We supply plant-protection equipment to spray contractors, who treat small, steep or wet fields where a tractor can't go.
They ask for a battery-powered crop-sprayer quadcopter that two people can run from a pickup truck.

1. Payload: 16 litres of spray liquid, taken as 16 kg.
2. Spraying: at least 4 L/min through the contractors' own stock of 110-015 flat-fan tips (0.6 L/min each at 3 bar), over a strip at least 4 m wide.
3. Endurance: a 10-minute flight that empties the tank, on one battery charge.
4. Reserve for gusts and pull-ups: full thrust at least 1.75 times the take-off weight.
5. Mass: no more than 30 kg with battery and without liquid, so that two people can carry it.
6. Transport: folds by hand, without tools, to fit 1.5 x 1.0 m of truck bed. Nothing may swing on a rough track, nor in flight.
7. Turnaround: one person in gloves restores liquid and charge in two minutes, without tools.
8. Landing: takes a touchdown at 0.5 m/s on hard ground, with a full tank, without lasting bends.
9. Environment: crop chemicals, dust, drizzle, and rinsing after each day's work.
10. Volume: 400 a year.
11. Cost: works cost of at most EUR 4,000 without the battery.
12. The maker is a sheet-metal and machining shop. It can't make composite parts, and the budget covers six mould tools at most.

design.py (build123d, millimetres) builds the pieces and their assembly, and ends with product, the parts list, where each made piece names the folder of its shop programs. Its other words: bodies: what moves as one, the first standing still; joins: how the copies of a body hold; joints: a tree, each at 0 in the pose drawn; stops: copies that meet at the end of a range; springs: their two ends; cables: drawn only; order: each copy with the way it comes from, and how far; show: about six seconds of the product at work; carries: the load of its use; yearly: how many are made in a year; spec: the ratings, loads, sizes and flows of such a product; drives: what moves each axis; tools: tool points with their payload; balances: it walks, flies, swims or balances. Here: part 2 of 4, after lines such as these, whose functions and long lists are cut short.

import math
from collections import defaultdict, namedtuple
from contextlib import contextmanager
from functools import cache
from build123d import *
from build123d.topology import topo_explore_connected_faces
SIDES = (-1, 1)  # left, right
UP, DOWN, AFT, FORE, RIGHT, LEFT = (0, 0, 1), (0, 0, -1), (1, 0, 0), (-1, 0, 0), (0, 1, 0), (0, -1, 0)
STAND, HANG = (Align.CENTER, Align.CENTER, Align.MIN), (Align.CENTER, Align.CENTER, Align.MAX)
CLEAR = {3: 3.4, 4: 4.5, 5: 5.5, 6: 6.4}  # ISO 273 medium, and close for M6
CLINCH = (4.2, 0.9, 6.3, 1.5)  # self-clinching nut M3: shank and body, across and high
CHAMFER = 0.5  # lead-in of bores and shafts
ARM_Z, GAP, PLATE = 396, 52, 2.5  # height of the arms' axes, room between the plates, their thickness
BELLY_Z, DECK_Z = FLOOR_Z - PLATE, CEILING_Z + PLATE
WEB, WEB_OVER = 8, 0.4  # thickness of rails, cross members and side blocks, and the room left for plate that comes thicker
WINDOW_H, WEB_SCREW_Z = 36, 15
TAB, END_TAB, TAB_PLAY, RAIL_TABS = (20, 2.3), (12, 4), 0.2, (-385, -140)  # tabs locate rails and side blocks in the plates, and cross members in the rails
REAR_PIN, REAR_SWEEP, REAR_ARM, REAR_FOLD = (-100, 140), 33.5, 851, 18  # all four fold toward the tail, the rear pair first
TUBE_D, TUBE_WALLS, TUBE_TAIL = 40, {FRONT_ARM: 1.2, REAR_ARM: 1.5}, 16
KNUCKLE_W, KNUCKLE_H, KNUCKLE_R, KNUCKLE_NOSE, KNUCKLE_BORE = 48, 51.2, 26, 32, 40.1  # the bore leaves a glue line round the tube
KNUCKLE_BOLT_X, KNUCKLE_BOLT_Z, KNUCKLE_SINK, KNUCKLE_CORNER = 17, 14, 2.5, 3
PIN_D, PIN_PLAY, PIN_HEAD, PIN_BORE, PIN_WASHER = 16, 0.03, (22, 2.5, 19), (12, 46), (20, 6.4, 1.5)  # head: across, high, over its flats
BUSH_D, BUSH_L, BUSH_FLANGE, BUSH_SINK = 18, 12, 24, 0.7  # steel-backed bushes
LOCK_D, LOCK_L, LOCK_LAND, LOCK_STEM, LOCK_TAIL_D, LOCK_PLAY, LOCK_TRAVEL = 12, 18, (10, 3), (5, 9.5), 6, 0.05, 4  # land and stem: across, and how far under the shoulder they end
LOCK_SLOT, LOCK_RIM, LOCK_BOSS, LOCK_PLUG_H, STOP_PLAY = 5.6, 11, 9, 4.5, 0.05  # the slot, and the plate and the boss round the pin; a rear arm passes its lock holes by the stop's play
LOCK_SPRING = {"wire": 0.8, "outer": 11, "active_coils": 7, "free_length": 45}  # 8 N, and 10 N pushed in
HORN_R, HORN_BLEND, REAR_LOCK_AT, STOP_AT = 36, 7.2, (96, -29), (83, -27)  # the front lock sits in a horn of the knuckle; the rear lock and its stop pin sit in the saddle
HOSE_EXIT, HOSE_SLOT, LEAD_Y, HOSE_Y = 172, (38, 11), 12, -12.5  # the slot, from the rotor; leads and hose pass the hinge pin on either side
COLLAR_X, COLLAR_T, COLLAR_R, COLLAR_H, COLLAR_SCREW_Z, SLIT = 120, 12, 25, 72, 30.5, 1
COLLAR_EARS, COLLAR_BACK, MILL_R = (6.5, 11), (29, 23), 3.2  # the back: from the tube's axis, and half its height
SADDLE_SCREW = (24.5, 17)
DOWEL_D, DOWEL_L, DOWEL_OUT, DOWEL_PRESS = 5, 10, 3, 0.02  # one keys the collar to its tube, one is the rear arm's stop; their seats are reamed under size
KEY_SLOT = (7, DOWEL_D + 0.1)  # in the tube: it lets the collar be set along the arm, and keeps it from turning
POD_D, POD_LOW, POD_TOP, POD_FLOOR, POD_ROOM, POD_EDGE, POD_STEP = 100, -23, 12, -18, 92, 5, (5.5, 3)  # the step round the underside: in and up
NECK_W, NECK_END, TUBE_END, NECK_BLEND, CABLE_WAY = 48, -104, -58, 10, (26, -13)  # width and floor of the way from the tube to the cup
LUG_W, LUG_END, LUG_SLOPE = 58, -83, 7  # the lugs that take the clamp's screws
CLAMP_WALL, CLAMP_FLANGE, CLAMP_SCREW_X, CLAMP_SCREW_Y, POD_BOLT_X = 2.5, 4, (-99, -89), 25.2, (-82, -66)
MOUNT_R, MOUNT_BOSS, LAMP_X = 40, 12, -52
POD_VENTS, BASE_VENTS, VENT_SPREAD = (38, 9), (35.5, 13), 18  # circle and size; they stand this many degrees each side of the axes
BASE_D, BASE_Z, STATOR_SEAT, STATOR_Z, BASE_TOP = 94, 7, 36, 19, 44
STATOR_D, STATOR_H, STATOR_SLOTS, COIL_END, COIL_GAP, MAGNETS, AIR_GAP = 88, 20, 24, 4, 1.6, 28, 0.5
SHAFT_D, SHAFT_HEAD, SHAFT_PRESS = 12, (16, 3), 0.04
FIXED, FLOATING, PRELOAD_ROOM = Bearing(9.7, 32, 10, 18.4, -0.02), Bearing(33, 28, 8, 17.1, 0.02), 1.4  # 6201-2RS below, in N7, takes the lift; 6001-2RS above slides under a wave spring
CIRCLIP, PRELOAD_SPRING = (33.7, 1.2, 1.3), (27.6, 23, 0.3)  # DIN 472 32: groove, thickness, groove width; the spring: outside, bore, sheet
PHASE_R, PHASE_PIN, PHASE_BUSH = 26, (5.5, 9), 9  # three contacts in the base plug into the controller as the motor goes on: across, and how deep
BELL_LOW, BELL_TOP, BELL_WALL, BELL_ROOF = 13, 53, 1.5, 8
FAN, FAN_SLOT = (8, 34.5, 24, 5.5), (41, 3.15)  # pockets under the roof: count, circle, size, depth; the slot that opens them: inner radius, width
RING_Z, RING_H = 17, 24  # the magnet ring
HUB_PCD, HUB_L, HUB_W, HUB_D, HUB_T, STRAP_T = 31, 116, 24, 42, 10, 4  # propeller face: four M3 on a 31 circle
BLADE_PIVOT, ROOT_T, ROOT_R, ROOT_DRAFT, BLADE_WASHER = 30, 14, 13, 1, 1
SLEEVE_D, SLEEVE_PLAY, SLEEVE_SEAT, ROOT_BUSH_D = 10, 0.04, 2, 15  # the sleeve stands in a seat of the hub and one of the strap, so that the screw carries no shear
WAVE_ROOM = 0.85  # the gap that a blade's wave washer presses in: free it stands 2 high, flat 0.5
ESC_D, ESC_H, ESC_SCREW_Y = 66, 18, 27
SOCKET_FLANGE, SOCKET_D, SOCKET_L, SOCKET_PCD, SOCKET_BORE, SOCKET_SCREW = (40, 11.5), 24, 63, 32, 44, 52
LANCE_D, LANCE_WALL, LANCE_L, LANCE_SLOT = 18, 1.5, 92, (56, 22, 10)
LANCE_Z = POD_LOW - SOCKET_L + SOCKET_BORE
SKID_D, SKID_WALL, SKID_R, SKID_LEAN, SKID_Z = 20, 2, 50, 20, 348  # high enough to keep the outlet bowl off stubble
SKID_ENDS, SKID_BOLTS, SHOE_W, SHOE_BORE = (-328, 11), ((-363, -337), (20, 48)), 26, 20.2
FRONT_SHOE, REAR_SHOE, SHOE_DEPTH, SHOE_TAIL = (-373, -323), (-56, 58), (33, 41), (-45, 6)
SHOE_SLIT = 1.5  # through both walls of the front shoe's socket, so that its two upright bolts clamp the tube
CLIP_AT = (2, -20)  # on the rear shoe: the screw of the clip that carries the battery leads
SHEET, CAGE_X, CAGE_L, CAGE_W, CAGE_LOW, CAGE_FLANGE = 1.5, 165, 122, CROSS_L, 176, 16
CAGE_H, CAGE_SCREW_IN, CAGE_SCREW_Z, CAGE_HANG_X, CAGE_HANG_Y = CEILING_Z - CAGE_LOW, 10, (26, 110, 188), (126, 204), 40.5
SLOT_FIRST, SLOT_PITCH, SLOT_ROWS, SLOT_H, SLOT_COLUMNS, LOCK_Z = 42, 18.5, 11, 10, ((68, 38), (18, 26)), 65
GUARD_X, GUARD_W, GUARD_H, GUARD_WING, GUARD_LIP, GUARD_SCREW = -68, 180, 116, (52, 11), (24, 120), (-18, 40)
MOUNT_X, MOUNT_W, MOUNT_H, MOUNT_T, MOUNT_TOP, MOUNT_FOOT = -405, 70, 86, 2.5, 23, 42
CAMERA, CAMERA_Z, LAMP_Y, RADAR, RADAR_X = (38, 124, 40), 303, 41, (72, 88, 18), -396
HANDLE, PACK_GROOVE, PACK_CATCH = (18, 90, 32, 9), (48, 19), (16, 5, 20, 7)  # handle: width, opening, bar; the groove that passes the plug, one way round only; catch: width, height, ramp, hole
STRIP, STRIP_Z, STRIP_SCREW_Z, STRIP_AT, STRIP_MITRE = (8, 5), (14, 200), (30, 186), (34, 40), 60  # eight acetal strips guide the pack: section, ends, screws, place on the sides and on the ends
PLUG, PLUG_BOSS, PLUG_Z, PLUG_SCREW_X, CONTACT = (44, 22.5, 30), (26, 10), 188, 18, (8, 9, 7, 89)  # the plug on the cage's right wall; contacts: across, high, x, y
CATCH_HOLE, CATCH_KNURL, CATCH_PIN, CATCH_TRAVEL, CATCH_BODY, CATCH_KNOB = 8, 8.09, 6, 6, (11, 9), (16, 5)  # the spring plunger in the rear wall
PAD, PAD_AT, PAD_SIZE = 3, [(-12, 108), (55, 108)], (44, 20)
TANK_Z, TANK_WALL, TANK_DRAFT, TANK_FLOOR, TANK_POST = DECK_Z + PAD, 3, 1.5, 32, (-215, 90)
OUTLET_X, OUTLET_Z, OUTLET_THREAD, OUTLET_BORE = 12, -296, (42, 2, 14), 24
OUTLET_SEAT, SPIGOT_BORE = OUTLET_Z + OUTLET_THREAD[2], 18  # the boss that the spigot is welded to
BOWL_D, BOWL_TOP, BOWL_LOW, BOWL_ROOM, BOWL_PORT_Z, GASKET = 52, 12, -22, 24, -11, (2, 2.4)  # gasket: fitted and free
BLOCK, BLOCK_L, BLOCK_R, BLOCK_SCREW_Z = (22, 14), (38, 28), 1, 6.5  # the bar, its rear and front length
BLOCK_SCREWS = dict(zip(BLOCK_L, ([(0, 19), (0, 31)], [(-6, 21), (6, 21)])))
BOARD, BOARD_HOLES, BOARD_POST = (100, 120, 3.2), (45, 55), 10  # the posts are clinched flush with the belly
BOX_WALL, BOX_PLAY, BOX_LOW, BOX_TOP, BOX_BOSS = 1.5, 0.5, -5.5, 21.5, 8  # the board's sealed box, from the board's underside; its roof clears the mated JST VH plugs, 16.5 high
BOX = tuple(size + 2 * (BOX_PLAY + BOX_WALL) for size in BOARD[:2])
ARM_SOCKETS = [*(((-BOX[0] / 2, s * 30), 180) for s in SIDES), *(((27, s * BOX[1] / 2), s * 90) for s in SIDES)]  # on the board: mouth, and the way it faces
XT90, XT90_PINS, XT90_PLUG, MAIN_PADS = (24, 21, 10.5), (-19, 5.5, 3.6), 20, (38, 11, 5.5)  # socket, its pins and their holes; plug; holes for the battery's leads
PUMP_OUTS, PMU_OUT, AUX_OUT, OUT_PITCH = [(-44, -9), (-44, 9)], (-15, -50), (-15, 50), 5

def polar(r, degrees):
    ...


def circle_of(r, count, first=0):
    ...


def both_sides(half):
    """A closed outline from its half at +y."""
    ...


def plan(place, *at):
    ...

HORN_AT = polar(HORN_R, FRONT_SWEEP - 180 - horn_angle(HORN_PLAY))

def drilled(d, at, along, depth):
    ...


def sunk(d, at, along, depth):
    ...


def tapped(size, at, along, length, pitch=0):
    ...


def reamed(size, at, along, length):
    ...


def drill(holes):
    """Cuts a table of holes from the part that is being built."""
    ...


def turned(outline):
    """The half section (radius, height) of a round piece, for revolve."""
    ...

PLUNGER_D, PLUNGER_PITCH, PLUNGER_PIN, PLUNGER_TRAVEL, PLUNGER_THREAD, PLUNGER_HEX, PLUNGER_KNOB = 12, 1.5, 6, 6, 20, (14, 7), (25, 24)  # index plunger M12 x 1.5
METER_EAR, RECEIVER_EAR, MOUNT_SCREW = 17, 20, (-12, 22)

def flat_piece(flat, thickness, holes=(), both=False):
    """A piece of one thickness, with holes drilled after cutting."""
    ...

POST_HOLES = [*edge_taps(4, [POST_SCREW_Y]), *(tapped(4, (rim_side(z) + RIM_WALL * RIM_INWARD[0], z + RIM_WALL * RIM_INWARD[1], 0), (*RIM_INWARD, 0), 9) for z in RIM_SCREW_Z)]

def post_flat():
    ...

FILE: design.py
def make_rim_post():
    """Stands out from the rail and carries the rim's two screws"""
    return flat_piece(post_flat(), WEB, POST_HOLES, True)


def block_holes(length):
    return [*(tapped(3, (*at, 0), UP, 7) for at in BLOCK_SCREWS[length]), tapped(4, (0, 0, BLOCK_SCREW_Z), RIGHT, 10)]


def make_canopy_block(length):
    """Screwed to a plate from the plate's other side; its outer end takes a screw of the canopy"""
    with BuildPart() as block:
        with BuildSketch(Plane.XZ):
            RectangleRounded(*BLOCK, BLOCK_R, align=(Align.CENTER, Align.MIN))
        extrude(amount=length, dir=RIGHT)
        drill(block_holes(length))
    return block.part


SHOE_AXIS, SHOE_SLIT_L = SKID_Z - BELLY_Z, SKID_ENDS[0] - FRONT_SHOE[0]


def shoe_flat(rear):
    """A skid's socket from the side: X along the body, Y up from the bottom plate."""
    (a, b), depth = (FRONT_SHOE, REAR_SHOE)[rear], SHOE_DEPTH[rear]
    with BuildSketch() as flat:
        if rear:
            Polygon((a, 0), (a, -SHOE_TAIL[1]), (SHOE_TAIL[0] + 7, -SHOE_TAIL[1]), (SKID_BOLTS[1][0] + 6, -depth), (b, -depth), (b, 0), align=None)
            fillet([v for v in flat.vertices() if -depth < v.Y < 0 and v.X > a], 8)
        else:
            Polygon((a, 0), (a, -depth), (b, -depth), (b, 0), align=None)
        fillet([v for v in flat.vertices() if abs(v.Y + depth) < 0.01], 3)
    return flat.sketch


def shoe_holes(rear):
    mouth, inward, bolts = (FRONT_SHOE[0], REAR_SHOE[1])[rear], 1 - 2 * rear, SKID_BOLTS[rear]
    holes = [drilled(CLEAR[4], (sum(bolts) / 2, SHOE_AXIS, SHOE_W / 2), DOWN, SHOE_W + 0.5), sunk(SHOE_BORE, (mouth, SHOE_AXIS, 0), (inward, 0, 0), abs(SKID_ENDS[rear] - mouth) + 1)]
    holes += [drilled(CLEAR[5], (x, 0, 0), LEFT, SHOE_DEPTH[0] + 0.5) for x in bolts]
    if rear:
        holes += [drilled(CLEAR[4], (SHOE_TAIL[0], 0, 0), LEFT, SHOE_TAIL[1] + 0.5), tapped(5, (*CLIP_AT, -SHOE_W / 2), UP, 10), *(sunk(11, (x, -SHOE_DEPTH[1], 0), RIGHT, SHOE_DEPTH[1] - SHOE_DEPTH[0]) for x in bolts)]
    return holes


def make_skid_shoe(rear):
    with BuildPart() as shoe:
        add(flat_piece(shoe_flat(rear), SHOE_W, shoe_holes(rear), True))
        chamfer(shoe.faces().sort_by(Axis.X)[-rear].inner_wires()[0].edges(), CHAMFER)
        if not rear:
            with BuildSketch():
                with Locations((FRONT_SHOE[0], SHOE_AXIS)):
                    SlotCenterToCenter(2 * SHOE_SLIT_L, SHOE_SLIT)
            extrude(amount=SHOE_W, both=True, mode=Mode.SUBTRACT)
    return shoe.part


def pad_flat():
    with BuildSketch() as flat:
        RectangleRounded(*PAD_SIZE, 3)
    return flat.sketch


def make_pad():
    return flat_piece(pad_flat(), PAD)


# ================================================================ Sheet pieces. Bends have an inner radius of one thickness

def bend(length, t):
    """A quarter bend along Z, about its centre, from +X round to +Y."""
    with BuildPart() as corner:
        Cylinder(2 * t, length, arc_size=90, align=(None, None, Align.CENTER))
        Cylinder(t, length, mode=Mode.SUBTRACT)
    return corner.part


def flange(at, out, face, length, t):
    """The bend and the flange on an edge of a sheet that lies on z = 0 to t: at is the middle of the edge where the bend starts, out points away from the sheet.
    The flange stands up; its face is drawn with X along the edge and Y away from it."""
    out = Vector(out)
    centre = Vector(*at, 2 * t)
    with BuildPart() as wing:
        add(Plane(origin=centre, x_dir=DOWN, z_dir=Vector(DOWN).cross(out)) * bend(length, t))
        extrude(Plane(origin=centre + out * t, x_dir=Vector(UP).cross(out), z_dir=out) * face, amount=t, dir=out)
    return wing.part


def lip(length, height, t=SHEET):
    with BuildSketch() as face:
        Rectangle(length, height - 2 * t, align=(Align.CENTER, Align.MIN))
        fillet(face.vertices().group_by(Axis.Y)[-1], 3)
    return face.sketch


def cage_end_flat():
    with BuildSketch() as flat:
        RectangleRounded(CAGE_W - 2 * TAB_PLAY, CAGE_H, 2, align=(Align.CENTER, Align.MIN))
        rows = [SLOT_FIRST + k * SLOT_PITCH for k in range(SLOT_ROWS)]
        for (y, length), heights in zip(SLOT_COLUMNS, (rows, [z for z in rows if abs(z - LOCK_Z) > SLOT_PITCH])):
            with Locations(*((s * y, z) for s in SIDES for z in heights)):
                SlotOverall(length, SLOT_H, mode=Mode.SUBTRACT)
        with Locations(*((s * y, z) for s in SIDES for y, heights in ((CAGE_W / 2 - CAGE_SCREW_IN, CAGE_SCREW_Z), (STRIP_AT[1], STRIP_SCREW_Z)) for z in heights)):
            Circle(CLEAR[3] / 2, mode=Mode.SUBTRACT)
        with Locations(*((s * CAGE_HANG_Y, ARM_Z - CAGE_LOW + z * WEB_SCREW_Z) for s in SIDES for z in SIDES)):
            Circle(CLEAR[4] / 2, mode=Mode.SUBTRACT)
    return flat.sketch


CAGE_END_HOLES = [reamed(CATCH_HOLE, (0, LOCK_Z, SHEET), DOWN, SHEET + 0.5)]


def make_cage_end():
    return flat_piece(cage_end_flat(), SHEET, CAGE_END_HOLES)


STRIP_HOLES = [tapped(3, (0, z, 0), UP, STRIP[1] + 1) for z in STRIP_SCREW_Z]
STRIP_RAMP = STRIP[1] * math.tan(math.radians(STRIP_MITRE))


def make_battery_guide():
    """Lies on a wall of the cage, Y up; its top end is a ramp"""
    low, top = STRIP_Z
    with BuildPart() as strip:
        with BuildSketch(Plane.YZ):
            Polygon((low, 0), (top, 0), (top - STRIP_RAMP, STRIP[1]), (low, STRIP[1]), align=None)
        extrude(amount=STRIP[0] / 2, both=True)
        drill(STRIP_HOLES)
    return strip.part


CAGE_IN = CAGE_L / 2 - SHEET  # half the room between the end panels
CAGE_TRUSS, CAGE_PORT, FLOOR_SCREW_X, FLOOR_LIP = ((82, 132), 24, 18), (0, 222, 52, 34), 25, 76  # rows of the cut-outs, their half spacing and size; the window behind the rail's
CAGE_SIDE_HOLES = [*(drilled(CLINCH[0], (s * CAGE_IN, z, CAGE_SCREW_IN), (-s, 0, 0), SHEET + 0.5) for s in SIDES for z in CAGE_SCREW_Z),
                   *(drilled(CLINCH[0], (s * FLOOR_SCREW_X, 0, CAGE_SCREW_IN), RIGHT, SHEET + 0.5) for s in SIDES)]


def cage_side_flat():
    """The side panel between its bends, and the flanges as (middle of the edge, way out, face, length)."""
    half, low = CAGE_IN - 2 * SHEET, 2 * SHEET
    rows, apart, size = CAGE_TRUSS
    with BuildSketch() as cut:
        Polygon((0, 4.5), (size - 3, size + 1.5), (3 - size, size + 1.5), align=None)
        fillet(cut.vertices(), 2.5)
    with BuildSketch() as flat:
        Polygon((-FLOOR_LIP / 2, low), (FLOOR_LIP / 2, low), (FLOOR_LIP / 2, low + 2), (half, low + 2), (half, CAGE_H), (-half, CAGE_H), (-half, low + 2), (-FLOOR_LIP / 2, low + 2), align=None)
        with Locations(*((s * apart, z) for s in SIDES for z in rows)):
            with PolarLocations(0, 4):
                add(cut.sketch, mode=Mode.SUBTRACT)
        with Locations(CAGE_PORT[:2]):
            RectangleRounded(*CAGE_PORT[2:], 6, mode=Mode.SUBTRACT)
        with Locations((0, PLUG_Z)):
            SlotOverall(PLUG_BOSS[0] + 0.6, PLUG_BOSS[1] + 0.6, mode=Mode.SUBTRACT)
        with Locations(*((s * x, z) for s in SIDES for x, z in ((PLUG_SCREW_X, PLUG_Z), *((STRIP_AT[0], z) for z in STRIP_SCREW_Z)))):
            Circle(CLEAR[3] / 2, mode=Mode.SUBTRACT)
        with Locations(*((x - CAGE_X, ARM_Z - CAGE_LOW + z * WEB_SCREW_Z) for x in CAGE_HANG_X for z in SIDES)):
            Circle(CLEAR[4] / 2, mode=Mode.SUBTRACT)
    tall = CAGE_H - low - 2
    return flat.sketch, [*(((s * half, CAGE_H - tall / 2), (s, 0, 0), lip(tall, CAGE_FLANGE), tall) for s in SIDES), ((0, low), LEFT, lip(FLOOR_LIP, CAGE_FLANGE), FLOOR_LIP)]


def bent_piece(flat, flanges, holes=(), t=SHEET):
    with BuildPart() as piece:
        extrude(flat, amount=t, dir=UP)
        for wing in flanges:
            add(flange(*wing, t))
        drill(holes)
    return piece.part


def make_cage_side():
    return bent_piece(*cage_side_flat(), CAGE_SIDE_HOLES)


def cage_floor_flat():
    with BuildSketch() as flat:
        RectangleRounded(CAGE_L, CAGE_W, 2)
        with GridLocations(2 * FLOOR_SCREW_X, CAGE_W - 2 * CAGE_SCREW_IN, 2, 2):
            Circle(CLEAR[3] / 2, mode=Mode.SUBTRACT)
        with GridLocations(0, 42, 1, 2):
            RectangleRounded(50, 32, 8, mode=Mode.SUBTRACT)  # drains
    return flat.sketch


def make_cage_floor():
    return flat_piece(cage_floor_flat(), SHEET)


def guard_flat():
    """The plate in front of the sump: X across, Y up from the bottom plate. Its wings are ladders that taper downward."""
    half, top, (wide, narrow) = GUARD_W / 2 - 2 * SHEET, -2 * SHEET, GUARD_WING
    tall = GUARD_H + top - 2
    reach = lambda t: narrow + (wide - narrow) * (0.5 + t / tall) - 2 * SHEET
    with BuildSketch() as ladder:
        Polygon((-tall / 2, 0), (tall / 2, 0), (tall / 2, reach(tall / 2)), (-tall / 2, reach(-tall / 2)), align=None)
        for a, b in ((-22, -4), (0, 14), (18, 32), (36, 51)):
            Polygon((a, 6), (b, 6), (b, reach(b) - 5), (a, reach(a) - 5), align=None, mode=Mode.SUBTRACT)
        fillet([v for v in ladder.vertices() if v.Y > 1], 1.5)
    with BuildSketch() as ledge:
        add(lip(GUARD_LIP[1], GUARD_LIP[0]))
        with Locations(*((s * GUARD_SCREW[1], -GUARD_SCREW[0] - 2 * SHEET) for s in SIDES)):
            Circle(CLEAR[3] / 2, mode=Mode.SUBTRACT)
    with BuildSketch() as flat:
        Polygon((-half, -GUARD_H), (half, -GUARD_H), (half, top - 2), (GUARD_LIP[1] / 2, top - 2), (GUARD_LIP[1] / 2, top), (-GUARD_LIP[1] / 2, top), (-GUARD_LIP[1] / 2, top - 2), (-half, top - 2), align=None)
        with Locations((0, -GUARD_H / 2 - 3)):
            with GridLocations(52, 0, 3, 1):
                RectangleRounded(42, GUARD_H - 34, 8, mode=Mode.SUBTRACT)
    middle = tall / 2 - GUARD_H
    return flat.sketch, [((0, top), RIGHT, ledge.sketch, GUARD_LIP[1]), ((half, middle), AFT, ladder.sketch, tall), ((-half, middle), FORE, mirror(ladder.sketch, Plane.YZ), tall)]


def make_tank_guard():
    return bent_piece(*guard_flat())


CAMERA_SCREW, RADAR_SCREW = (14, 10), (25, 28)


def mount_flat():
    """The camera's bracket, a Z: X across, Y up from the bottom plate. The second flange is the foot, and folds the other way."""
    with BuildSketch() as flat:
        with Locations((0, -MOUNT_H / 2)):
            Rectangle(MOUNT_W, MOUNT_H - 4 * MOUNT_T)
        with Locations(*((s * CAMERA_SCREW[0], CAMERA_Z - BELLY_Z + CAMERA_SCREW[1]) for s in SIDES)):
            Circle(CLEAR[3] / 2, mode=Mode.SUBTRACT)
    with BuildSketch() as ledge:
        add(lip(MOUNT_W, MOUNT_TOP, MOUNT_T))
        with Locations(*((s * MOUNT_SCREW[1], -MOUNT_SCREW[0] - MOUNT_T) for s in SIDES)):
            Circle(CLEAR[3] / 2, mode=Mode.SUBTRACT)
    with BuildSketch() as foot:
        add(lip(MOUNT_W, MOUNT_FOOT, MOUNT_T))
        with Locations(*((s * RADAR_SCREW[1], RADAR_SCREW[0] - 2 * MOUNT_T) for s in SIDES)):
            Circle(CLEAR[3] / 2, mode=Mode.SUBTRACT)
    return flat.sketch, [((0, -2 * MOUNT_T), RIGHT, ledge.sketch, MOUNT_W), ((0, 2 * MOUNT_T - MOUNT_H), LEFT, foot.sketch, MOUNT_W)]


def make_camera_bracket():
    flat, (ledge, foot) = mount_flat()
    with BuildPart() as bracket:
        add(bent_piece(flat, [ledge], t=MOUNT_T))
        add(flange(*foot, MOUNT_T).mirror(Plane.XY.offset(MOUNT_T / 2)))
    return bracket.part


# ================================================================ Arms

BUSH_Z = KNUCKLE_H / 2 - BUSH_SINK
KNUCKLE_HOLES = [reamed(BUSH_D, (0, 0, BUSH_Z), DOWN, KNUCKLE_H), *(sunk(BUSH_FLANGE + 1, (0, 0, s * KNUCKLE_H / 2), (0, 0, -s), BUSH_SINK) for s in SIDES),
                 *(hole for s in SIDES for hole in (sunk(8, (KNUCKLE_BOLT_X, KNUCKLE_W / 2, s * KNUCKLE_BOLT_Z), LEFT, KNUCKLE_SINK), drilled(CLEAR[4], (KNUCKLE_BOLT_X, KNUCKLE_W / 2, s * KNUCKLE_BOLT_Z), LEFT, 15),
                                                   tapped(4, (KNUCKLE_BOLT_X, -KNUCKLE_R, s * KNUCKLE_BOLT_Z), RIGHT, 16)))]


def lock_bore(at):
    return reamed(LOCK_D, (*at, KNUCKLE_H / 2), DOWN, KNUCKLE_H + 1)


def knuckle_holes(horn):
    return KNUCKLE_HOLES + [lock_bore(HORN_AT)] * horn


def knuckle_flat(horn):
    with BuildSketch() as flat:
        Circle(KNUCKLE_R)
        with Locations((0, -horn * (KNUCKLE_R - KNUCKLE_W / 2))):
            Rectangle(2 * KNUCKLE_NOSE, 2 * KNUCKLE_R if horn else KNUCKLE_W, mode=Mode.INTERSECT)
        Rectangle(KNUCKLE_NOSE, KNUCKLE_W, align=(Align.MIN, Align.CENTER))
        fillet(flat.vertices().group_by(Axis.X)[-1], KNUCKLE_CORNER)
        if horn:
            SlotCenterPoint((HORN_AT[0] / 2, HORN_AT[1] / 2), HORN_AT, 2 * LOCK_BOSS)
            fillet([v for v in flat.vertices() if abs(v.X) < 2 * LOCK_BOSS and -KNUCKLE_R <= v.Y < 0], HORN_BLEND)
    return flat.sketch


def make_knuckle(horn):
    """Takes the tube's inner end, bonded and cross-bolted, and turns on the hinge pin. The front one has a horn for its lock."""
    with BuildPart() as knuckle:
        extrude(knuckle_flat(horn), amount=KNUCKLE_H / 2, both=True)
        Cylinder(KNUCKLE_BORE / 2, 3 * KNUCKLE_NOSE, rotation=(0, 90, 0), mode=Mode.SUBTRACT)
        chamfer(knuckle.faces().sort_by(Axis.X)[-1].inner_wires()[0].edges(), CHAMFER)
        drill(knuckle_holes(horn))
    return knuckle.part


def tube_holes(length):
    """For the hinge bushes, the knuckle's two bolts and the pod's two."""
    top, wall = TUBE_D / 2, TUBE_WALLS[length]
    return [drilled(BUSH_D + 0.5, (0, 0, top), DOWN, TUBE_D + 1), *(drilled(CLEAR[4], (KNUCKLE_BOLT_X, top, s * KNUCKLE_BOLT_Z), LEFT, TUBE_D) for s in SIDES),
            *(drilled(CLEAR[3], (length + x, 0, s * top), (0, 0, -s), 2 * wall) for x in POD_BOLT_X for s in SIDES)]


def make_arm_tube(length):
    with BuildPart() as tube:
        with BuildSketch(Plane.YZ.offset(-TUBE_TAIL)):
            Circle(TUBE_D / 2)
            Circle(TUBE_D / 2 - TUBE_WALLS[length], mode=Mode.SUBTRACT)
        extrude(amount=TUBE_TAIL + length + TUBE_END)
        drill(tube_holes(length))
        with BuildSketch():
            with Locations((length - HOSE_EXIT, 0)):
                SlotOverall(*HOSE_SLOT)
        extrude(amount=-TUBE_D, mode=Mode.SUBTRACT)
        if length == REAR_ARM:  # for the collar's dowel, on either hand
            with BuildSketch(Plane.XZ):
                with Locations((COLLAR_X, 0)):
                    SlotOverall(*KEY_SLOT)
            extrude(amount=TUBE_D, both=True, mode=Mode.SUBTRACT)
    return tube.part


PIN_L, PIN_R = GAP + 2 * PLATE, (PIN_D - PIN_PLAY) / 2
PIN_OUTSIDE = [(PIN_R - CHAMFER, PIN_L), (PIN_R, PIN_L - CHAMFER), (PIN_R, 0), (PIN_HEAD[0] / 2, 0), (PIN_HEAD[0] / 2, -PIN_HEAD[1])]
PIN_ENDS = [drilled(PIN_BORE[0], (0, 0, -PIN_HEAD[1]), UP, PIN_BORE[1]), tapped(6, (0, 0, PIN_L), DOWN, 14)]


def make_hinge_pin():
    """Pushed up through both plates; a spanner holds its head while the screw on top is driven"""
    with BuildPart() as pin:
        revolve(turned([(0, PIN_L), *PIN_OUTSIDE, (0, -PIN_HEAD[1])]), Axis.Z)
        Box(2 * PIN_HEAD[0], PIN_HEAD[2], 3 * PIN_L, mode=Mode.INTERSECT)
        drill(PIN_ENDS)
    return pin.part


LOCK_ROOM = GAP / 2 + KNUCKLE_H / 2 - LOCK_PLUG_H  # from the bottom plate to the plug over the spring
LOCK_SPRING_L, LOCK_TOP = LOCK_ROOM - LOCK_L, LOCK_ROOM - LOCK_TRAVEL
LOCK_R, LAND_R = (LOCK_D - LOCK_PLAY) / 2, (LOCK_LAND[0] - LOCK_PLAY) / 2

LOCK_NOSE = [(LOCK_STEM[0] / 2 - 1, -LOCK_STEM[1]), (LOCK_STEM[0] / 2, 1 - LOCK_STEM[1]), (LOCK_STEM[0] / 2, -LOCK_LAND[1]), (LAND_R - CHAMFER, -LOCK_LAND[1]), (LAND_R, CHAMFER - LOCK_LAND[1]), (LAND_R, 0), (LOCK_R - 0.2, 0), (LOCK_R, 0.2)]
LOCK_TAIL = [(LOCK_TAIL_D / 2 - CHAMFER, LOCK_TOP), (LOCK_TAIL_D / 2, LOCK_TOP - CHAMFER), (LOCK_TAIL_D / 2, LOCK_L), (LOCK_R - 0.2, LOCK_L), (LOCK_R, LOCK_L - 0.2)]


def make_lock_pin():
    """Its shoulder, at z = 0, rests on the bottom plate; its tail guides the spring and ends the stroke on the plug"""
    with BuildPart() as pin:
        revolve(turned([(0, -LOCK_STEM[1]), *LOCK_NOSE, *LOCK_TAIL[::-1], (0, LOCK_TOP)]), Axis.Z)
    return pin.part


def make_lock_spring():
    return ring(LOCK_SPRING["outer"], LOCK_SPRING["outer"] - 2 * LOCK_SPRING["wire"], LOCK_SPRING_L)


COLLAR_HOLES = [*(tapped(4, (SLIT / 2, s * COLLAR_SCREW_Z, 0), AFT, 13) for s in SIDES), reamed(DOWEL_D - DOWEL_PRESS, (COLLAR_BACK[0], 0, 0), FORE, COLLAR_BACK[0] - TUBE_D / 2 + 1.5),
                *(drilled(CLEAR[4], (SADDLE_SCREW[0], s * SADDLE_SCREW[1], COLLAR_T / 2), DOWN, COLLAR_T + 0.5) for s in SIDES)]
COLLAR_CAP_HOLES = [drilled(CLEAR[4], (-SLIT / 2, s * COLLAR_SCREW_Z, 0), FORE, COLLAR_EARS[0]) for s in SIDES]


def collar_flat():
    """The inner half of a rear arm's collar: X points to the body, Y up. It carries the saddle, and none of the arm's lift."""
    steps = [(COLLAR_EARS[1], COLLAR_H / 2), (COLLAR_EARS[1], COLLAR_BACK[1]), COLLAR_BACK]
    with BuildSketch() as flat:
        Polygon(*both_sides([(SLIT / 2, COLLAR_H / 2), *steps])[::-1], align=None)
        fillet([v for v in flat.vertices() if (round(v.X, 1), round(abs(v.Y), 1)) in steps[1:]], MILL_R)
        fillet([v for v in flat.vertices() if (round(v.X, 1), round(abs(v.Y), 1)) == steps[0]], 1.5)
        Circle(TUBE_D / 2, mode=Mode.SUBTRACT)
    return flat.sketch


def make_collar():
    return flat_piece(collar_flat(), COLLAR_T, COLLAR_HOLES, True)


def collar_cap_flat():
    with BuildSketch() as flat:
        Circle(COLLAR_R)
        RectangleRounded(2 * COLLAR_EARS[0], COLLAR_H, 1.5)
        fillet([v for v in flat.vertices() if abs(math.hypot(v.X, v.Y) - COLLAR_R) < 0.01 and v.X < 0], MILL_R)
        with Locations((-SLIT / 2, 0)):
            Rectangle(COLLAR_H, 2 * COLLAR_H, align=(Align.MIN, Align.CENTER), mode=Mode.SUBTRACT)
        Circle(TUBE_D / 2, mode=Mode.SUBTRACT)
    return flat.sketch


def make_collar_cap():
    return flat_piece(collar_cap_flat(), COLLAR_T, COLLAR_CAP_HOLES, True)


SADDLE_END = COLLAR_X - COLLAR_T / 2
SADDLE_HOLES = [lock_bore(REAR_LOCK_AT), *(hole for s in SIDES for hole in (reamed(DOWEL_D - DOWEL_PRESS, (*STOP_AT, s * KNUCKLE_H / 2), (0, 0, -s), DOWEL_L - DOWEL_OUT + 0.5),
                                                                           tapped(4, (SADDLE_END, -SADDLE_SCREW[0], s * SADDLE_SCREW[1]), FORE, 9.2)))]


def saddle_flat():
    (x, y), face, nose = REAR_LOCK_AT, -KNUCKLE_BORE / 2, STOP_AT[0] - DOWEL_D - 0.5
    with BuildSketch() as flat:
        Polygon((nose, face), (nose, STOP_AT[1] - 4), (x - 4, y - LOCK_BOSS), (x + 4, y - LOCK_BOSS), (SADDLE_END, -COLLAR_BACK[0]), (SADDLE_END, face), align=None)
        fillet(flat.vertices().group_by(Axis.Y)[0], LOCK_BOSS)
        fillet(flat.vertices().group_by(Axis.X)[0], 3)
    return flat.sketch


def make_saddle():
    """Lies along the inner side of a rear tube, over the bottom plate's stay, and holds the lock. Turned over, it serves the other hand."""
    return flat_piece(saddle_flat(), KNUCKLE_H, SADDLE_HOLES, True)


# ================================================================ Motor pods, rotors and lances

MOUNTS, SOCKET_SCREWS, HUB_SCREWS, ESC_SCREWS = circle_of(MOUNT_R, 4, 45), circle_of(SOCKET_PCD / 2, 4, 45), circle_of(HUB_PCD / 2, 4, 45), circle_of(ESC_SCREW_Y, 2, 90)
CLAMP_SCREWS, MOUNT_SINK = [(x, s * CLAMP_SCREW_Y) for x in CLAMP_SCREW_X for s in SIDES], POD_FLOOR - POD_LOW
VENT_ANGLES = [axis + s * VENT_SPREAD for axis in (0, 90, 180, 270) for s in SIDES]
POD_INLETS = [polar(POD_VENTS[0], angle) for angle in VENT_ANGLES + [0, 90, 270]]
POD_HOLES = [*(tapped(3, (*at, -SLIT / 2), DOWN, 8.5) for at in CLAMP_SCREWS), *(drilled(CLEAR[4], (*at, BASE_Z), DOWN, BASE_Z - POD_FLOOR + 1) for at in MOUNTS), *(sunk(8, (*at, POD_LOW), UP, MOUNT_SINK) for at in MOUNTS),
             *(tapped(3, (*at, POD_LOW), UP, POD_FLOOR - POD_LOW + 1) for at in SOCKET_SCREWS), *(tapped(3, (x, 0, POD_LOW), UP, 5) for x in POD_BOLT_X), tapped(8, (LAMP_X, 0, POD_LOW), UP, CABLE_WAY[1] - POD_LOW + 2.5),
             *(drilled(d, (*at, POD_LOW), UP, POD_FLOOR - POD_LOW + 0.5) for d, places in ((POD_VENTS[1], POD_INLETS), (CLEAR[3], ESC_SCREWS)) for at in places)]


def neck_flat(end):
    """The neck in plan, from its free end, with a lug each side."""
    with BuildSketch() as flat:
        Polygon(*both_sides([(NECK_END, LUG_W / 2), (LUG_END, LUG_W / 2), (LUG_END + LUG_SLOPE, NECK_W / 2), (end, NECK_W / 2)])[::-1], align=None)
        fillet([v for v in flat.vertices() if NECK_END < v.X < end], NECK_BLEND)
    return flat.sketch


def pod_flat():
    with BuildSketch() as flat:
        Circle(POD_D / 2)
        add(neck_flat(0))
        fillet([v for v in flat.vertices() if v.X < 0 and abs(math.hypot(v.X, v.Y) - POD_D / 2) < 0.01], NECK_BLEND)
    return flat.sketch


def pod_sole_flat():
    with BuildSketch() as flat:
        add(pod_flat())
        with Locations((NECK_END, 0)):
            Rectangle(2 * POD_STEP[0], LUG_W)
        offset(amount=-POD_STEP[0])
    return flat.sketch


def pod_room_flat():
    with BuildSketch() as room:
        Circle(POD_ROOM / 2)
        with Locations(*MOUNTS):
            Circle(MOUNT_BOSS / 2 + 0.5, mode=Mode.SUBTRACT)
        fillet([v for v in room.vertices() if min(math.dist((v.X, v.Y), m) for m in MOUNTS) < MOUNT_BOSS and abs(math.hypot(v.X, v.Y) - POD_ROOM / 2) < 0.01], 4.2)
    return room.sketch


def cable_way_flat():
    with BuildSketch() as slot:
        with Locations((TUBE_END - 5, 0)):  # its corners lie in the cradle, so that no edge stands before the tube's mouth
            RectangleRounded(29, CABLE_WAY[0], 4.2, align=(Align.MIN, Align.CENTER))
    return slot.sketch


def make_pod():
    """Cup for the speed controller under the motor, with a neck that cradles the tube."""
    with BuildPart() as pod:
        extrude(Plane.XY.offset(POD_LOW + POD_STEP[1]) * pod_flat(), amount=-SLIT / 2 - POD_LOW - POD_STEP[1])
        fillet([e for e in pod.edges().group_by(Axis.Z)[0] if e.center().X > NECK_END + 0.1], POD_EDGE)
        extrude(Plane.XY.offset(POD_LOW) * pod_sole_flat(), amount=POD_STEP[1], dir=UP)
        with Locations((0, 0, -SLIT / 2)):
            Cylinder(POD_D / 2, POD_TOP + SLIT / 2, rotation=(0, 0, 180), align=STAND)
        with BuildSketch(Plane.YZ.offset(NECK_END)):
            Circle(TUBE_D / 2)
        extrude(amount=TUBE_END - NECK_END, mode=Mode.SUBTRACT)
        extrude(Plane.XY.offset(CABLE_WAY[1]) * cable_way_flat(), amount=POD_D, mode=Mode.SUBTRACT)
        with Locations((0, 0, BASE_Z)):
            Cylinder(BASE_D / 2, POD_TOP, align=STAND, mode=Mode.SUBTRACT)
        extrude(Plane.XY.offset(POD_FLOOR) * pod_room_flat(), amount=POD_D, mode=Mode.SUBTRACT)
        drill(POD_HOLES)
    return pod.part


CLAMP_END, CLAMP_TOP = -POD_D / 2 - 1, TUBE_D / 2 + CLAMP_WALL - 0.5  # the top is flat, for the bolts' heads
CLAMP_HOLES = [*(drilled(CLEAR[3], (*at, SLIT / 2 + CLAMP_FLANGE), DOWN, CLAMP_FLANGE + 0.5) for at in CLAMP_SCREWS), *(drilled(CLEAR[3], (x, 0, CLAMP_TOP), DOWN, CLAMP_WALL + 1) for x in POD_BOLT_X)]


def clamp_section():
    with BuildSketch() as section:
        Circle(TUBE_D / 2 + CLAMP_WALL)
        Rectangle(LUG_W, 2 * CLAMP_TOP, mode=Mode.INTERSECT)
        RectangleRounded(LUG_W, SLIT + 2 * CLAMP_FLANGE, 1)
        with Locations((0, SLIT / 2)):
            Rectangle(2 * LUG_W, LUG_W, align=(Align.CENTER, Align.MAX), mode=Mode.SUBTRACT)
        Circle(TUBE_D / 2, mode=Mode.SUBTRACT)
    return section.sketch


def make_pod_clamp():
    with BuildPart() as clamp:
        extrude(Plane.YZ.offset(NECK_END) * clamp_section(), amount=CLAMP_END - NECK_END, dir=AFT)
        extrude(neck_flat(0), amount=TUBE_D, mode=Mode.INTERSECT)
        drill(CLAMP_HOLES)
    return clamp.part


HUB_LOW, SHOULDER_Z = FLOATING.z + FLOATING.width, FIXED.z + FIXED.width  # where the bell stands on the upper bearing, and the base on the lower
BASE_LIP, FIXED_R, FLOATING_R = HUB_LOW + PRELOAD_ROOM, (FIXED.d + FIXED.fit) / 2, (FLOATING.d + FLOATING.fit) / 2
BASE_OUTSIDE = [(BASE_D / 2 - 0.05, BASE_Z), (BASE_D / 2 - 0.05, POD_TOP), (STATOR_SEAT / 2 + 2, POD_TOP), (STATOR_SEAT / 2 + 2, STATOR_Z), (STATOR_SEAT / 2 - 0.02, STATOR_Z), (STATOR_SEAT / 2 - 0.02, BASE_TOP - CHAMFER),
                (STATOR_SEAT / 2 - 0.02 - CHAMFER, BASE_TOP)]
BASE_INSIDE = [(PRELOAD_SPRING[1] / 2, BASE_TOP), (PRELOAD_SPRING[1] / 2, BASE_LIP), (FLOATING_R, BASE_LIP), (FLOATING_R, SHOULDER_Z + CHAMFER), (FLOATING_R + CHAMFER, SHOULDER_Z), (FIXED_R, SHOULDER_Z),
               (FIXED_R, FIXED.z), (CIRCLIP[0] / 2, FIXED.z), (CIRCLIP[0] / 2, FIXED.z - CIRCLIP[2]), (FIXED_R, FIXED.z - CIRCLIP[2]), (FIXED_R, BASE_Z + CHAMFER), (FIXED_R + CHAMFER, BASE_Z)]
PHASE_PORTS = circle_of(PHASE_R, 4, 45)[:3]
BASE_HOLES = [*(tapped(4, (*at, BASE_Z), UP, POD_TOP - BASE_Z + 1.5) for at in MOUNTS), *(reamed(PHASE_BUSH, (*at, BASE_Z), UP, POD_TOP - BASE_Z + 1) for at in PHASE_PORTS),
              *(drilled(BASE_VENTS[1], (*polar(BASE_VENTS[0], angle), BASE_Z), UP, POD_TOP - BASE_Z + 0.5) for angle in VENT_ANGLES)]


def make_motor_base():
    """Carries the stator outside and both bearings inside, in a stepped bore that the upper one enters without touching the lower seat"""
    with BuildPart() as base:
        revolve(turned(BASE_OUTSIDE + BASE_INSIDE), Axis.Z)
        drill(BASE_HOLES)
    return base.part


BELL_UNDER, SPACER_D, SPACER_BORE = BELL_TOP - BELL_ROOF, 16, 12.2  # the bell's hub and the spacer bear on the inner rings only
FAN_TOP = BELL_UNDER + FAN[3]
BELL_OUTSIDE = [(POD_D / 2, BELL_LOW), (POD_D / 2, FAN_TOP - FAN_SLOT[1]), (FAN_SLOT[0], FAN_TOP - FAN_SLOT[1]), (FAN_SLOT[0], FAN_TOP), (POD_D / 2, FAN_TOP), (POD_D / 2, BELL_TOP - 1), (POD_D / 2 - 1, BELL_TOP)]
BELL_INSIDE = [(SHAFT_D / 2, BELL_TOP), (SHAFT_D / 2, HUB_LOW), (SPACER_D / 2, HUB_LOW), (SPACER_D / 2, BELL_UNDER), (POD_D / 2 - 2 * BELL_WALL, BELL_UNDER), (POD_D / 2 - 2 * BELL_WALL, RING_Z + RING_H),
               (POD_D / 2 - BELL_WALL, RING_Z + RING_H), (POD_D / 2 - BELL_WALL, BELL_LOW + CHAMFER), (POD_D / 2 - BELL_WALL + CHAMFER, BELL_LOW)]
BELL_HOLES = [*(tapped(3, (*at, BELL_UNDER), UP, BELL_ROOF + 1) for at in HUB_SCREWS), *(sunk(FAN[2], (*at, BELL_UNDER), UP, FAN[3]) for at in circle_of(FAN[1], FAN[0]))]


def make_bell():
    """Its roof is shut, and is a radial fan. With magnet ring and shaft in it, it is balanced to G 2.5 with dabs of epoxy in the pockets"""
    with BuildPart() as bell:
        revolve(turned(BELL_OUTSIDE + BELL_INSIDE), Axis.Z)
        drill(BELL_HOLES)
    return bell.part


SHAFT_LOW, SHAFT_TOP = FIXED.z + 0.8, BELL_TOP + SHAFT_HEAD[1]  # it ends inside the lower bearing, so that its screw clamps the stack
SHAFT_OUTSIDE = [(SHAFT_D / 2 - CHAMFER, SHAFT_LOW), (SHAFT_D / 2, SHAFT_LOW + CHAMFER), (SHAFT_D / 2, HUB_LOW), ((SHAFT_D + SHAFT_PRESS) / 2, HUB_LOW + 0.5), ((SHAFT_D + SHAFT_PRESS) / 2, BELL_TOP),
                 (SHAFT_HEAD[0] / 2 - 0.02, BELL_TOP), (SHAFT_HEAD[0] / 2 - 0.02, SHAFT_TOP - CHAMFER), (SHAFT_HEAD[0] / 2 - 0.02 - CHAMFER, SHAFT_TOP)]
SHAFT_END, SHAFT_WASHER = tapped(8, (0, 0, SHAFT_LOW), UP, 12), (16, 8.4, 1.6)  # an M8 head is wider than the bore, so that its washer is not dished


def make_rotor_shaft():
    """Pressed into the bell; its head is the pilot of the propeller hub"""
    with BuildPart() as shaft:
        revolve(turned([(0, SHAFT_LOW), *SHAFT_OUTSIDE, (0, SHAFT_TOP)]), Axis.Z)
        drill([SHAFT_END])
    return shaft.part


SPACER_L = FLOATING.z - SHOULDER_Z


def ring(outside, bore, height):
    with BuildPart() as piece:
        Cylinder(outside / 2, height, align=STAND)
        Cylinder(bore / 2, height, align=STAND, mode=Mode.SUBTRACT)
    return piece.part


def make_bearing_spacer():
    return ring(SPACER_D, SPACER_BORE, SPACER_L)


PIVOTS = [(s * BLADE_PIVOT, 0) for s in SIDES]
HUB_HOLES = [reamed(SHAFT_HEAD[0], (0, 0, HUB_T), DOWN, HUB_T + 1), *(drilled(CLEAR[3], (*at, HUB_T), DOWN, HUB_T + 0.5) for at in HUB_SCREWS),
             *(hole for at in PIVOTS for hole in (sunk(SLEEVE_D, (*at, HUB_T), DOWN, SLEEVE_SEAT), tapped(5, (*at, HUB_T - SLEEVE_SEAT), DOWN, HUB_T - SLEEVE_SEAT + 1.6)))]
STRAP_Z, SLEEVE_BORE = ROOT_T + 2 * BLADE_WASHER + WAVE_ROOM, 5.2  # from the hub's top
SLEEVE_L = STRAP_Z + 2 * SLEEVE_SEAT
STRAP_HOLES = [hole for at in PIVOTS for hole in (sunk(SLEEVE_D, (*at, 0), UP, SLEEVE_SEAT), drilled(SLEEVE_BORE, (*at, SLEEVE_SEAT), UP, STRAP_T - SLEEVE_SEAT + 0.5))]


def hub_flat():
    with BuildSketch() as flat:
        RectangleRounded(HUB_L, HUB_W, 8)
        Circle(HUB_D / 2)
        fillet([v for v in flat.vertices() if abs(math.hypot(v.X, v.Y) - HUB_D / 2) < 0.01], 8)
    return flat.sketch


def make_hub():
    return flat_piece(hub_flat(), HUB_T, HUB_HOLES)


def strap_flat():
    with BuildSketch() as flat:
        RectangleRounded(HUB_L, HUB_W, 8)
        SlotOverall(BLADE_PIVOT + 4, 10, mode=Mode.SUBTRACT)
    return flat.sketch


def make_strap():
    return flat_piece(strap_flat(), STRAP_T, STRAP_HOLES)


def make_blade_sleeve():
    """A blade turns on it, and the screw through it clamps the strap to the hub"""
    return ring(SLEEVE_D - SLEEVE_PLAY, SLEEVE_BORE, SLEEVE_L)


SOCKET_OUTSIDE = [(SOCKET_D / 2 - CHAMFER, -SOCKET_L), (SOCKET_D / 2, CHAMFER - SOCKET_L), (SOCKET_D / 2, -SOCKET_FLANGE[1]), (SOCKET_FLANGE[0] / 2 - CHAMFER, -SOCKET_FLANGE[1]), (SOCKET_FLANGE[0] / 2, CHAMFER - SOCKET_FLANGE[1]), (SOCKET_FLANGE[0] / 2, 0)]
SOCKET_INSIDE = [(7, 0), (7, SOCKET_BORE - SOCKET_L), (LANCE_D / 2 + 0.05, SOCKET_BORE - SOCKET_L), (LANCE_D / 2 + 0.05, CHAMFER - SOCKET_L), (LANCE_D / 2 + 0.05 + CHAMFER, -SOCKET_L)]
SOCKET_HOLES = [*(drilled(CLEAR[3], (*at, 0), DOWN, SOCKET_FLANGE[1] + 0.5) for at in SOCKET_SCREWS), tapped(3, (-SOCKET_D / 2, 0, -SOCKET_SCREW), AFT, 4.5)]


def make_lance_socket():
    with BuildPart() as socket:
        revolve(turned(SOCKET_OUTSIDE + SOCKET_INSIDE), Axis.Z)
        drill(SOCKET_HOLES)
    return socket.part


LANCE_PIN = POD_LOW - SOCKET_SCREW - LANCE_Z


def make_lance_tube():
    """Hangs from its top end; the hose enters by the slot, and the socket's screw by the hole."""
    with BuildPart() as lance:
        Cylinder(LANCE_D / 2, LANCE_L, align=HANG)
        Cylinder(LANCE_D / 2 - LANCE_WALL, LANCE_L, align=HANG, mode=Mode.SUBTRACT)
        with BuildSketch(Plane.YZ):
            with Locations((0, -LANCE_SLOT[0])):
                SlotOverall(*LANCE_SLOT[1:], rotation=90)
            with Locations((0, LANCE_PIN)):
                Circle(CLEAR[3] / 2)
        extrude(amount=-LANCE_D, mode=Mode.SUBTRACT)
    return lance.part


SPIGOT_OUTSIDE = [(OUTLET_THREAD[0] / 2 - 1, 0), (OUTLET_THREAD[0] / 2, 1), (OUTLET_THREAD[0] / 2, OUTLET_THREAD[2]), (OUTLET_BORE / 2 - 0.1, OUTLET_THREAD[2]), (OUTLET_BORE / 2 - 0.1, OUTLET_THREAD[2] + TANK_WALL)]


def make_outlet_spigot():
    """Spin-welded under the sump, located by its pilot; the weld stops at the angle that turns the bowl's port to the right"""
    with BuildPart() as spigot:
        revolve(turned([(SPIGOT_BORE / 2, 0), *SPIGOT_OUTSIDE, (SPIGOT_BORE / 2, SPIGOT_OUTSIDE[-1][1])]), Axis.Z)
    return spigot.part


BOWL_OUTSIDE = [(BOWL_D / 2 - 2, BOWL_LOW), (BOWL_D / 2, BOWL_LOW + 2), (BOWL_D / 2, BOWL_TOP)]
BOWL_INSIDE = [(OUTLET_THREAD[0] / 2, BOWL_TOP), (OUTLET_THREAD[0] / 2, 2), (OUTLET_THREAD[0] / 2 + 0.3, 2), (OUTLET_THREAD[0] / 2 + 0.3, -GASKET[0]), (BOWL_ROOM / 2, -GASKET[0]), (BOWL_ROOM / 2, BOWL_LOW + 3)]
BOWL_PORT = BOWL_D / 2 - 2.5
BOWL_HOLES = [sunk(20, (0, BOWL_D / 2, BOWL_PORT_Z), LEFT, BOWL_D / 2 - BOWL_PORT), tapped(12, (0, BOWL_PORT, BOWL_PORT_Z), LEFT, 16.5, 1.5)]


def make_outlet_bowl():
    """Screws on under the sump over the strainer; the suction hose leaves on the right"""
    with BuildPart() as bowl:
        revolve(turned([(0, BOWL_LOW), *BOWL_OUTSIDE, *BOWL_INSIDE, (0, BOWL_LOW + 3)]), Axis.Z)
        drill(BOWL_HOLES)
    return bowl.part


SOCKET_PLACES = [Pos(*at) * Rot(0, 0, turn) for at, turn in ARM_SOCKETS]
BOARD_PINS = {XT90_PINS[2]: [plan(place, XT90_PINS[0], s * XT90_PINS[1], 0) for place in SOCKET_PLACES for s in SIDES], MAIN_PADS[2]: [(MAIN_PADS[0], s * MAIN_PADS[1]) for s in SIDES]}


def make_power_board():
    """Shares the battery out to the arms, fuses the small loads and makes 12 V"""
    with BuildPart() as board:
        with BuildSketch():
            RectangleRounded(*BOARD[:2], 3)
            with GridLocations(2 * BOARD_HOLES[0], 2 * BOARD_HOLES[1], 2, 2):
                Circle(1.6, mode=Mode.SUBTRACT)
            for d, places in BOARD_PINS.items():
                with Locations(*places):
                    Circle(d / 2, mode=Mode.SUBTRACT)
        extrude(amount=BOARD[2])
    return board.part


BOX_SCREWS, MAIN_LEAD, SMALL_LEAD = [(a * BOARD_HOLES[0], b * BOARD_HOLES[1]) for a in SIDES for b in SIDES], 8, 2.5
OUT_LEADS = [*((x, y + s * OUT_PITCH / 2) for x, y in PUMP_OUTS for s in SIDES), *((x + s * OUT_PITCH / 2, y) for x, y in (PMU_OUT, AUX_OUT) for s in SIDES)]


def box_half(skin, ends, boss_bore, leads, lead_d):
    """A shell from its closed face to the board's top face, with a boss for each screw between two heights and a close hole for each lead."""
    inward = math.copysign(1, BOARD[2] - skin)
    with BuildPart() as half:
        with BuildSketch(Plane.XY.offset(skin)):
            RectangleRounded(*BOX, 3 + BOX_PLAY + BOX_WALL)
        extrude(amount=BOARD[2] - skin)
        with BuildSketch(Plane.XY.offset(skin + inward * BOX_WALL)):
            RectangleRounded(*(size - 2 * BOX_WALL for size in BOX), 3 + BOX_PLAY)
        extrude(amount=BOARD[2] - skin, mode=Mode.SUBTRACT)
        with Locations(*((*at, ends[0]) for at in BOX_SCREWS)):
            Cylinder(BOX_BOSS / 2, ends[1] - ends[0], align=STAND)
            Cylinder(boss_bore / 2, ends[1] - ends[0], align=STAND, mode=Mode.SUBTRACT)
        drill(sunk(lead_d + 0.4, (*at, skin), (0, 0, inward), BOX_WALL + 0.5) for at in leads)
    return half.part


def make_board_tray():
    """Stands over the board's posts, and shuts it off from the belly"""
    return box_half(BOX_LOW, (PLATE - BOARD_POST, 0), CLINCH[0] + 0.6, BOARD_PINS[MAIN_PADS[2]], MAIN_LEAD)


def make_board_cover():
    """Only the mouths of the four sockets look out. Silicone seals it to the tray, to them and to the leads"""
    with BuildPart() as cover:
        add(box_half(BOX_TOP, (BOARD[2], BOX_TOP), CLEAR[3], OUT_LEADS, SMALL_LEAD))
        with Locations(*(place * Pos(0, 0, BOARD[2]) for place in SOCKET_PLACES)):
            Box(4 * BOX_WALL, XT90[1] + 0.6, 2 * XT90[2] + 0.6, mode=Mode.SUBTRACT)
    return cover.part


# ================================================================ Bought parts

HEADS = {"ISO4762": {3: (5.5, 3, 2.5), 4: (7, 4, 3), 5: (8.5, 5, 4), 6: (10, 6, 5)}, "ISO7380": {3: (5.7, 1.65, 2), 4: (7.6, 2.2, 2.5), 5: (9.5, 2.75, 3), 6: (10.5, 3.3, 4), 8: (14, 4.4, 5)}}  # diameter, height, key


def make_screw(standard, size, length):
    head, high, key = HEADS[standard][size]
    with BuildPart() as screw:
        with BuildSketch(Plane.XZ):
            with BuildLine():
                shank = Polyline((0, high), (0, -length), (size / 2 - 0.4, -length), (size / 2, 0.4 - length), (size / 2, 0), (head / 2, 0), (head / 2, high * (0.15 if standard == "ISO7380" else 0.9)))
                top = (key * 0.62, high) if standard == "ISO7380" else (head / 2 - high / 10, high)
                RadiusArc(shank @ 1, top, -0.62 * head) if standard == "ISO7380" else Line(shank @ 1, top)
                Line(top, shank @ 0)
            make_face()
        revolve(axis=Axis.Z)
        with BuildSketch(Plane.XY.offset(high)):
            RegularPolygon(key / 2, 6, major_radius=False)
        extrude(amount=-0.55 * high, mode=Mode.SUBTRACT)
    return screw.part


def hexagon(flats, height, bore):
    with BuildPart() as nut:
        with BuildSketch():
            RegularPolygon(flats / 2, 6, major_radius=False)
            Circle(bore / 2, mode=Mode.SUBTRACT)
        extrude(amount=height)
    return nut.part


def lathed(outline):
    with BuildPart() as piece:
        revolve(turned(outline), Axis.Z)
    return piece.part


def make_lock_nut():
    with BuildPart() as nut:
        add(hexagon(7, 3.2, 4))
        revolve(turned([(2, 3.2), (3.3, 3.2), (2.8, 5), (2, 5)]), Axis.Z)
    return nut.part


def make_dowel():
    return lathed([(0, 0), (2, 0), (2.5, 0.5), (2.5, 9.5), (2, 10), (0, 10)])


def make_blade_bush():
    return ring(ROOT_BUSH_D, SLEEVE_D, ROOT_T)


def make_lock_plug():
    r = LOCK_D / 2 + 0.04
    return lathed([(0, 0), (r - 0.6, 0), (r, 0.6), (r, LOCK_PLUG_H), (r - 0.8, LOCK_PLUG_H), (r - 0.8, 0.8), (0, 0.8)])


def make_plunger_body():
    with BuildPart() as body:
        add(hexagon(*PLUNGER_HEX, PLUNGER_PIN + 0.06))
        revolve(turned([(PLUNGER_PIN / 2 + 0.03, 0), (PLUNGER_PIN / 2 + 0.03, -PLUNGER_THREAD), (PLUNGER_D / 2 - 1, -PLUNGER_THREAD), (PLUNGER_D / 2, 1 - PLUNGER_THREAD), (PLUNGER_D / 2, 0)]), Axis.Z)
    return body.part


def make_plunger_pin():
    """Drawn with its pin out; pulled and given a quarter turn, it stays back."""
    tip, low, (r, high) = -PLUNGER_THREAD - PLUNGER_TRAVEL, PLUNGER_HEX[1] + 0.3, (PLUNGER_KNOB[0] / 2, PLUNGER_KNOB[1])
    with BuildPart() as plunger:
        with BuildSketch(Plane.XZ):
            with BuildLine():
                pin = Polyline((0, low + high), (0, tip), (PLUNGER_PIN / 2 - CHAMFER, tip), (PLUNGER_PIN / 2, tip + CHAMFER), (PLUNGER_PIN / 2, low), (0.62 * r, low))
                neck = RadiusArc(pin @ 1, (r, low + 0.6 * high), high)
                RadiusArc(neck @ 1, pin @ 0, -1.2 * r)
            make_face()
        revolve(axis=Axis.Z)
    return plunger.part


def make_catch_body():
    """Stands on the cage's rear wall, its knurled shank clinched in the sheet."""
    (d, high), bore = CATCH_BODY, CATCH_PIN / 2 + 0.05
    return lathed([(bore, 0.1 - SHEET), (CATCH_KNURL / 2, 0.1 - SHEET), (CATCH_KNURL / 2, 0), (d / 2, 0), (d / 2, high), (bore, high)])


def make_catch_pin():
    tip, low, (d, high), r = -SHEET - PACK_CATCH[1], CATCH_BODY[1] + 0.1, CATCH_KNOB, CATCH_PIN / 2
    with BuildPart() as pin:
        revolve(turned([(0, tip), (r - 1, tip), (r, tip + 1), (r, low), (d / 2 - 3, low), (d / 2, low + 2), (d / 2, low + high), (0, low + high)]), Axis.Z)
        with Locations((0, 0, low)):
            with PolarLocations(d / 2 + 0.2, 24):
                Cylinder(0.6, high, align=STAND, mode=Mode.SUBTRACT)
    return pin.part


def make_hinge_bush():
    return lathed([(PIN_D / 2, 1), (PIN_D / 2, 1 - BUSH_L), (BUSH_D / 2 - 0.4, 1 - BUSH_L), (BUSH_D / 2, 1.8 - BUSH_L), (BUSH_D / 2, 0), (BUSH_FLANGE / 2, 0), (BUSH_FLANGE / 2, 1)])


def make_clinch_nut():
    shank, deep, body, high = CLINCH
    return lathed([(1.5, -deep), (shank / 2, -deep), (shank / 2, 0), (body / 2, 0), (body / 2, high), (1.5, high)])


CLIP_D, CLIP_W, CLIP_T, CLIP_LINER, CLIP_HOLE, CLIP_END, CLIP_LEGS = 16, 12, 0.8, 1.5, (14.5, 5.3), 20.5, 1.8
CLIP_Z = CLIP_D / 2 + CLIP_LINER + CLIP_T


def make_clip_band():
    """Lies on z = 0; the leads run along Y, and the screw is at +X."""
    r, b, upper = CLIP_Z - CLIP_T / 2, 1.5 + CLIP_T / 2, CLIP_LEGS - CLIP_T / 2
    fall = math.degrees(math.asin((CLIP_Z - upper - b) / (r + b)))
    knee = polar(r + b, fall)[0]
    with BuildPart() as band:
        with BuildLine(Plane.XZ) as path:
            Line((CLIP_END, CLIP_T / 2), (0, CLIP_T / 2))
            CenterArc((0, CLIP_Z), r, -90, -270 - fall)
            CenterArc((knee, upper + b), b, 180 - fall, 90 + fall)
            Line((knee, upper), (CLIP_END, upper))
        with BuildSketch(Plane(origin=(CLIP_END, 0, CLIP_T / 2), x_dir=RIGHT, z_dir=FORE)):
            Rectangle(CLIP_W, CLIP_T)
        sweep(path=path.line)
        with Locations((CLIP_HOLE[0], 0)):
            Cylinder(CLIP_HOLE[1] / 2, 10, mode=Mode.SUBTRACT)
        fillet(band.edges().filter_by(Axis.Z).group_by(Axis.X)[-1], 0.4 * CLIP_W)
    return band.part


def make_clip_liner():
    with BuildPart() as liner:
        with BuildSketch(Plane.YZ) as channel:
            with Locations((0, CLIP_LINER / 2)):
                Rectangle(CLIP_W + 2.4, 2 * CLIP_T + CLIP_LINER)
            with Locations((0, CLIP_T / 2)):
                Rectangle(CLIP_W + 0.1, CLIP_T + 0.1, mode=Mode.SUBTRACT)
            with Locations((0, -0.5)):
                Rectangle(CLIP_W - 4, 1.2, mode=Mode.SUBTRACT)
        extrude(amount=7)
        revolve(channel.sketch, axis=Axis((0, 0, CLIP_Z), RIGHT), revolution_arc=294)
        split(bisect_by=Plane.XY)
    return liner.part


def make_circlip():
    r = CIRCLIP[0] / 2
    with BuildPart() as clip:
        with BuildSketch():
            Circle(r)
            with Locations((0, -0.6)):
                Circle(r - 2.6, mode=Mode.SUBTRACT)
            with Locations(*((s * 5.8, 4.1 - r) for s in SIDES)):
                Circle(2.6)
                Circle(1.25, mode=Mode.SUBTRACT)
            Rectangle(6.6, 2 * r, align=(Align.CENTER, Align.MAX), mode=Mode.SUBTRACT)
        extrude(amount=CIRCLIP[1])
    return clip.part


def make_bearing_spring():
    """Three waves, at their working height; free, it stands 3.4 high."""
    outside, bore, t = PRELOAD_SPRING
    rim = lambda r: Edge.make_spline([(*polar(r, a), (PRELOAD_ROOM - t) / 2 * (1 + polar(1, 3 * a)[0])) for a in range(0, 360, 10)], periodic=True)
    with BuildPart() as spring:
        extrude(Face.make_surface_from_curves(rim(bore / 2), rim(outside / 2)), amount=t, dir=UP)
    return spring.part


ESC_TOP = POD_FLOOR + ESC_H


def make_phase_pin():
    """A gold contact in an insulating bush, pressed into the base from below; a tail of the windings is soldered to its top."""
    r, bush, tip = PHASE_PIN[0] / 2, PHASE_BUSH / 2 + 0.02, ESC_TOP - PHASE_PIN[1] + CHAMFER
    return lathed([(0, tip), (r - 1, tip), (r, tip + 1.5), (r, ESC_TOP + CHAMFER), (bush + 1, ESC_TOP + CHAMFER), (bush + 1, BASE_Z), (bush, BASE_Z), (bush, POD_TOP - CHAMFER), (bush - CHAMFER, POD_TOP), (0, POD_TOP)])


YOKE_R, COIL_R, TOOTH_W = 27, 42, 4


def stator_flat():
    with BuildSketch() as flat:
        Circle(STATOR_D / 2)
        Circle(COIL_R + 0.3, mode=Mode.SUBTRACT)
        with PolarLocations(STATOR_D / 2, STATOR_SLOTS, 180 / STATOR_SLOTS):
            Rectangle(6, 2.4, mode=Mode.SUBTRACT)
        with PolarLocations((YOKE_R + COIL_R) / 2, STATOR_SLOTS):
            Rectangle(COIL_R - YOKE_R + 2, TOOTH_W)
        Circle(YOKE_R)
        Circle(STATOR_SEAT / 2, mode=Mode.SUBTRACT)
    return flat.sketch


def make_stator():
    return flat_piece(stator_flat(), STATOR_H)


def make_windings():
    with BuildPart() as coils:
        with BuildSketch(Plane.XZ):
            with Locations(((YOKE_R + COIL_R) / 2, STATOR_H / 2)):
                RectangleRounded(COIL_R - YOKE_R - 1, STATOR_H + 2 * COIL_END, 3)
        revolve(axis=Axis.Z)
        with PolarLocations((YOKE_R + COIL_R) / 2, STATOR_SLOTS):
            Box(COIL_R - YOKE_R, TOOTH_W, STATOR_H, align=STAND, mode=Mode.SUBTRACT)
        with PolarLocations(YOKE_R + 3, STATOR_SLOTS, 180 / STATOR_SLOTS):
            Box(COIL_R - YOKE_R, COIL_GAP, 4 * STATOR_H, align=(Align.MIN, Align.CENTER, Align.CENTER), mode=Mode.SUBTRACT)
    return coils.part


def make_magnet_ring():
    inner = STATOR_D / 2 + AIR_GAP
    with BuildPart() as rotor:
        add(ring(POD_D - 2 * BELL_WALL - 0.04, 2 * inner + 4, RING_H))
        with Locations((0, 0, (RING_H - STATOR_H) / 2)):
            with PolarLocations(inner + 1.2, MAGNETS):
                Box(2.4, 8, STATOR_H, align=STAND)
    return rotor.part
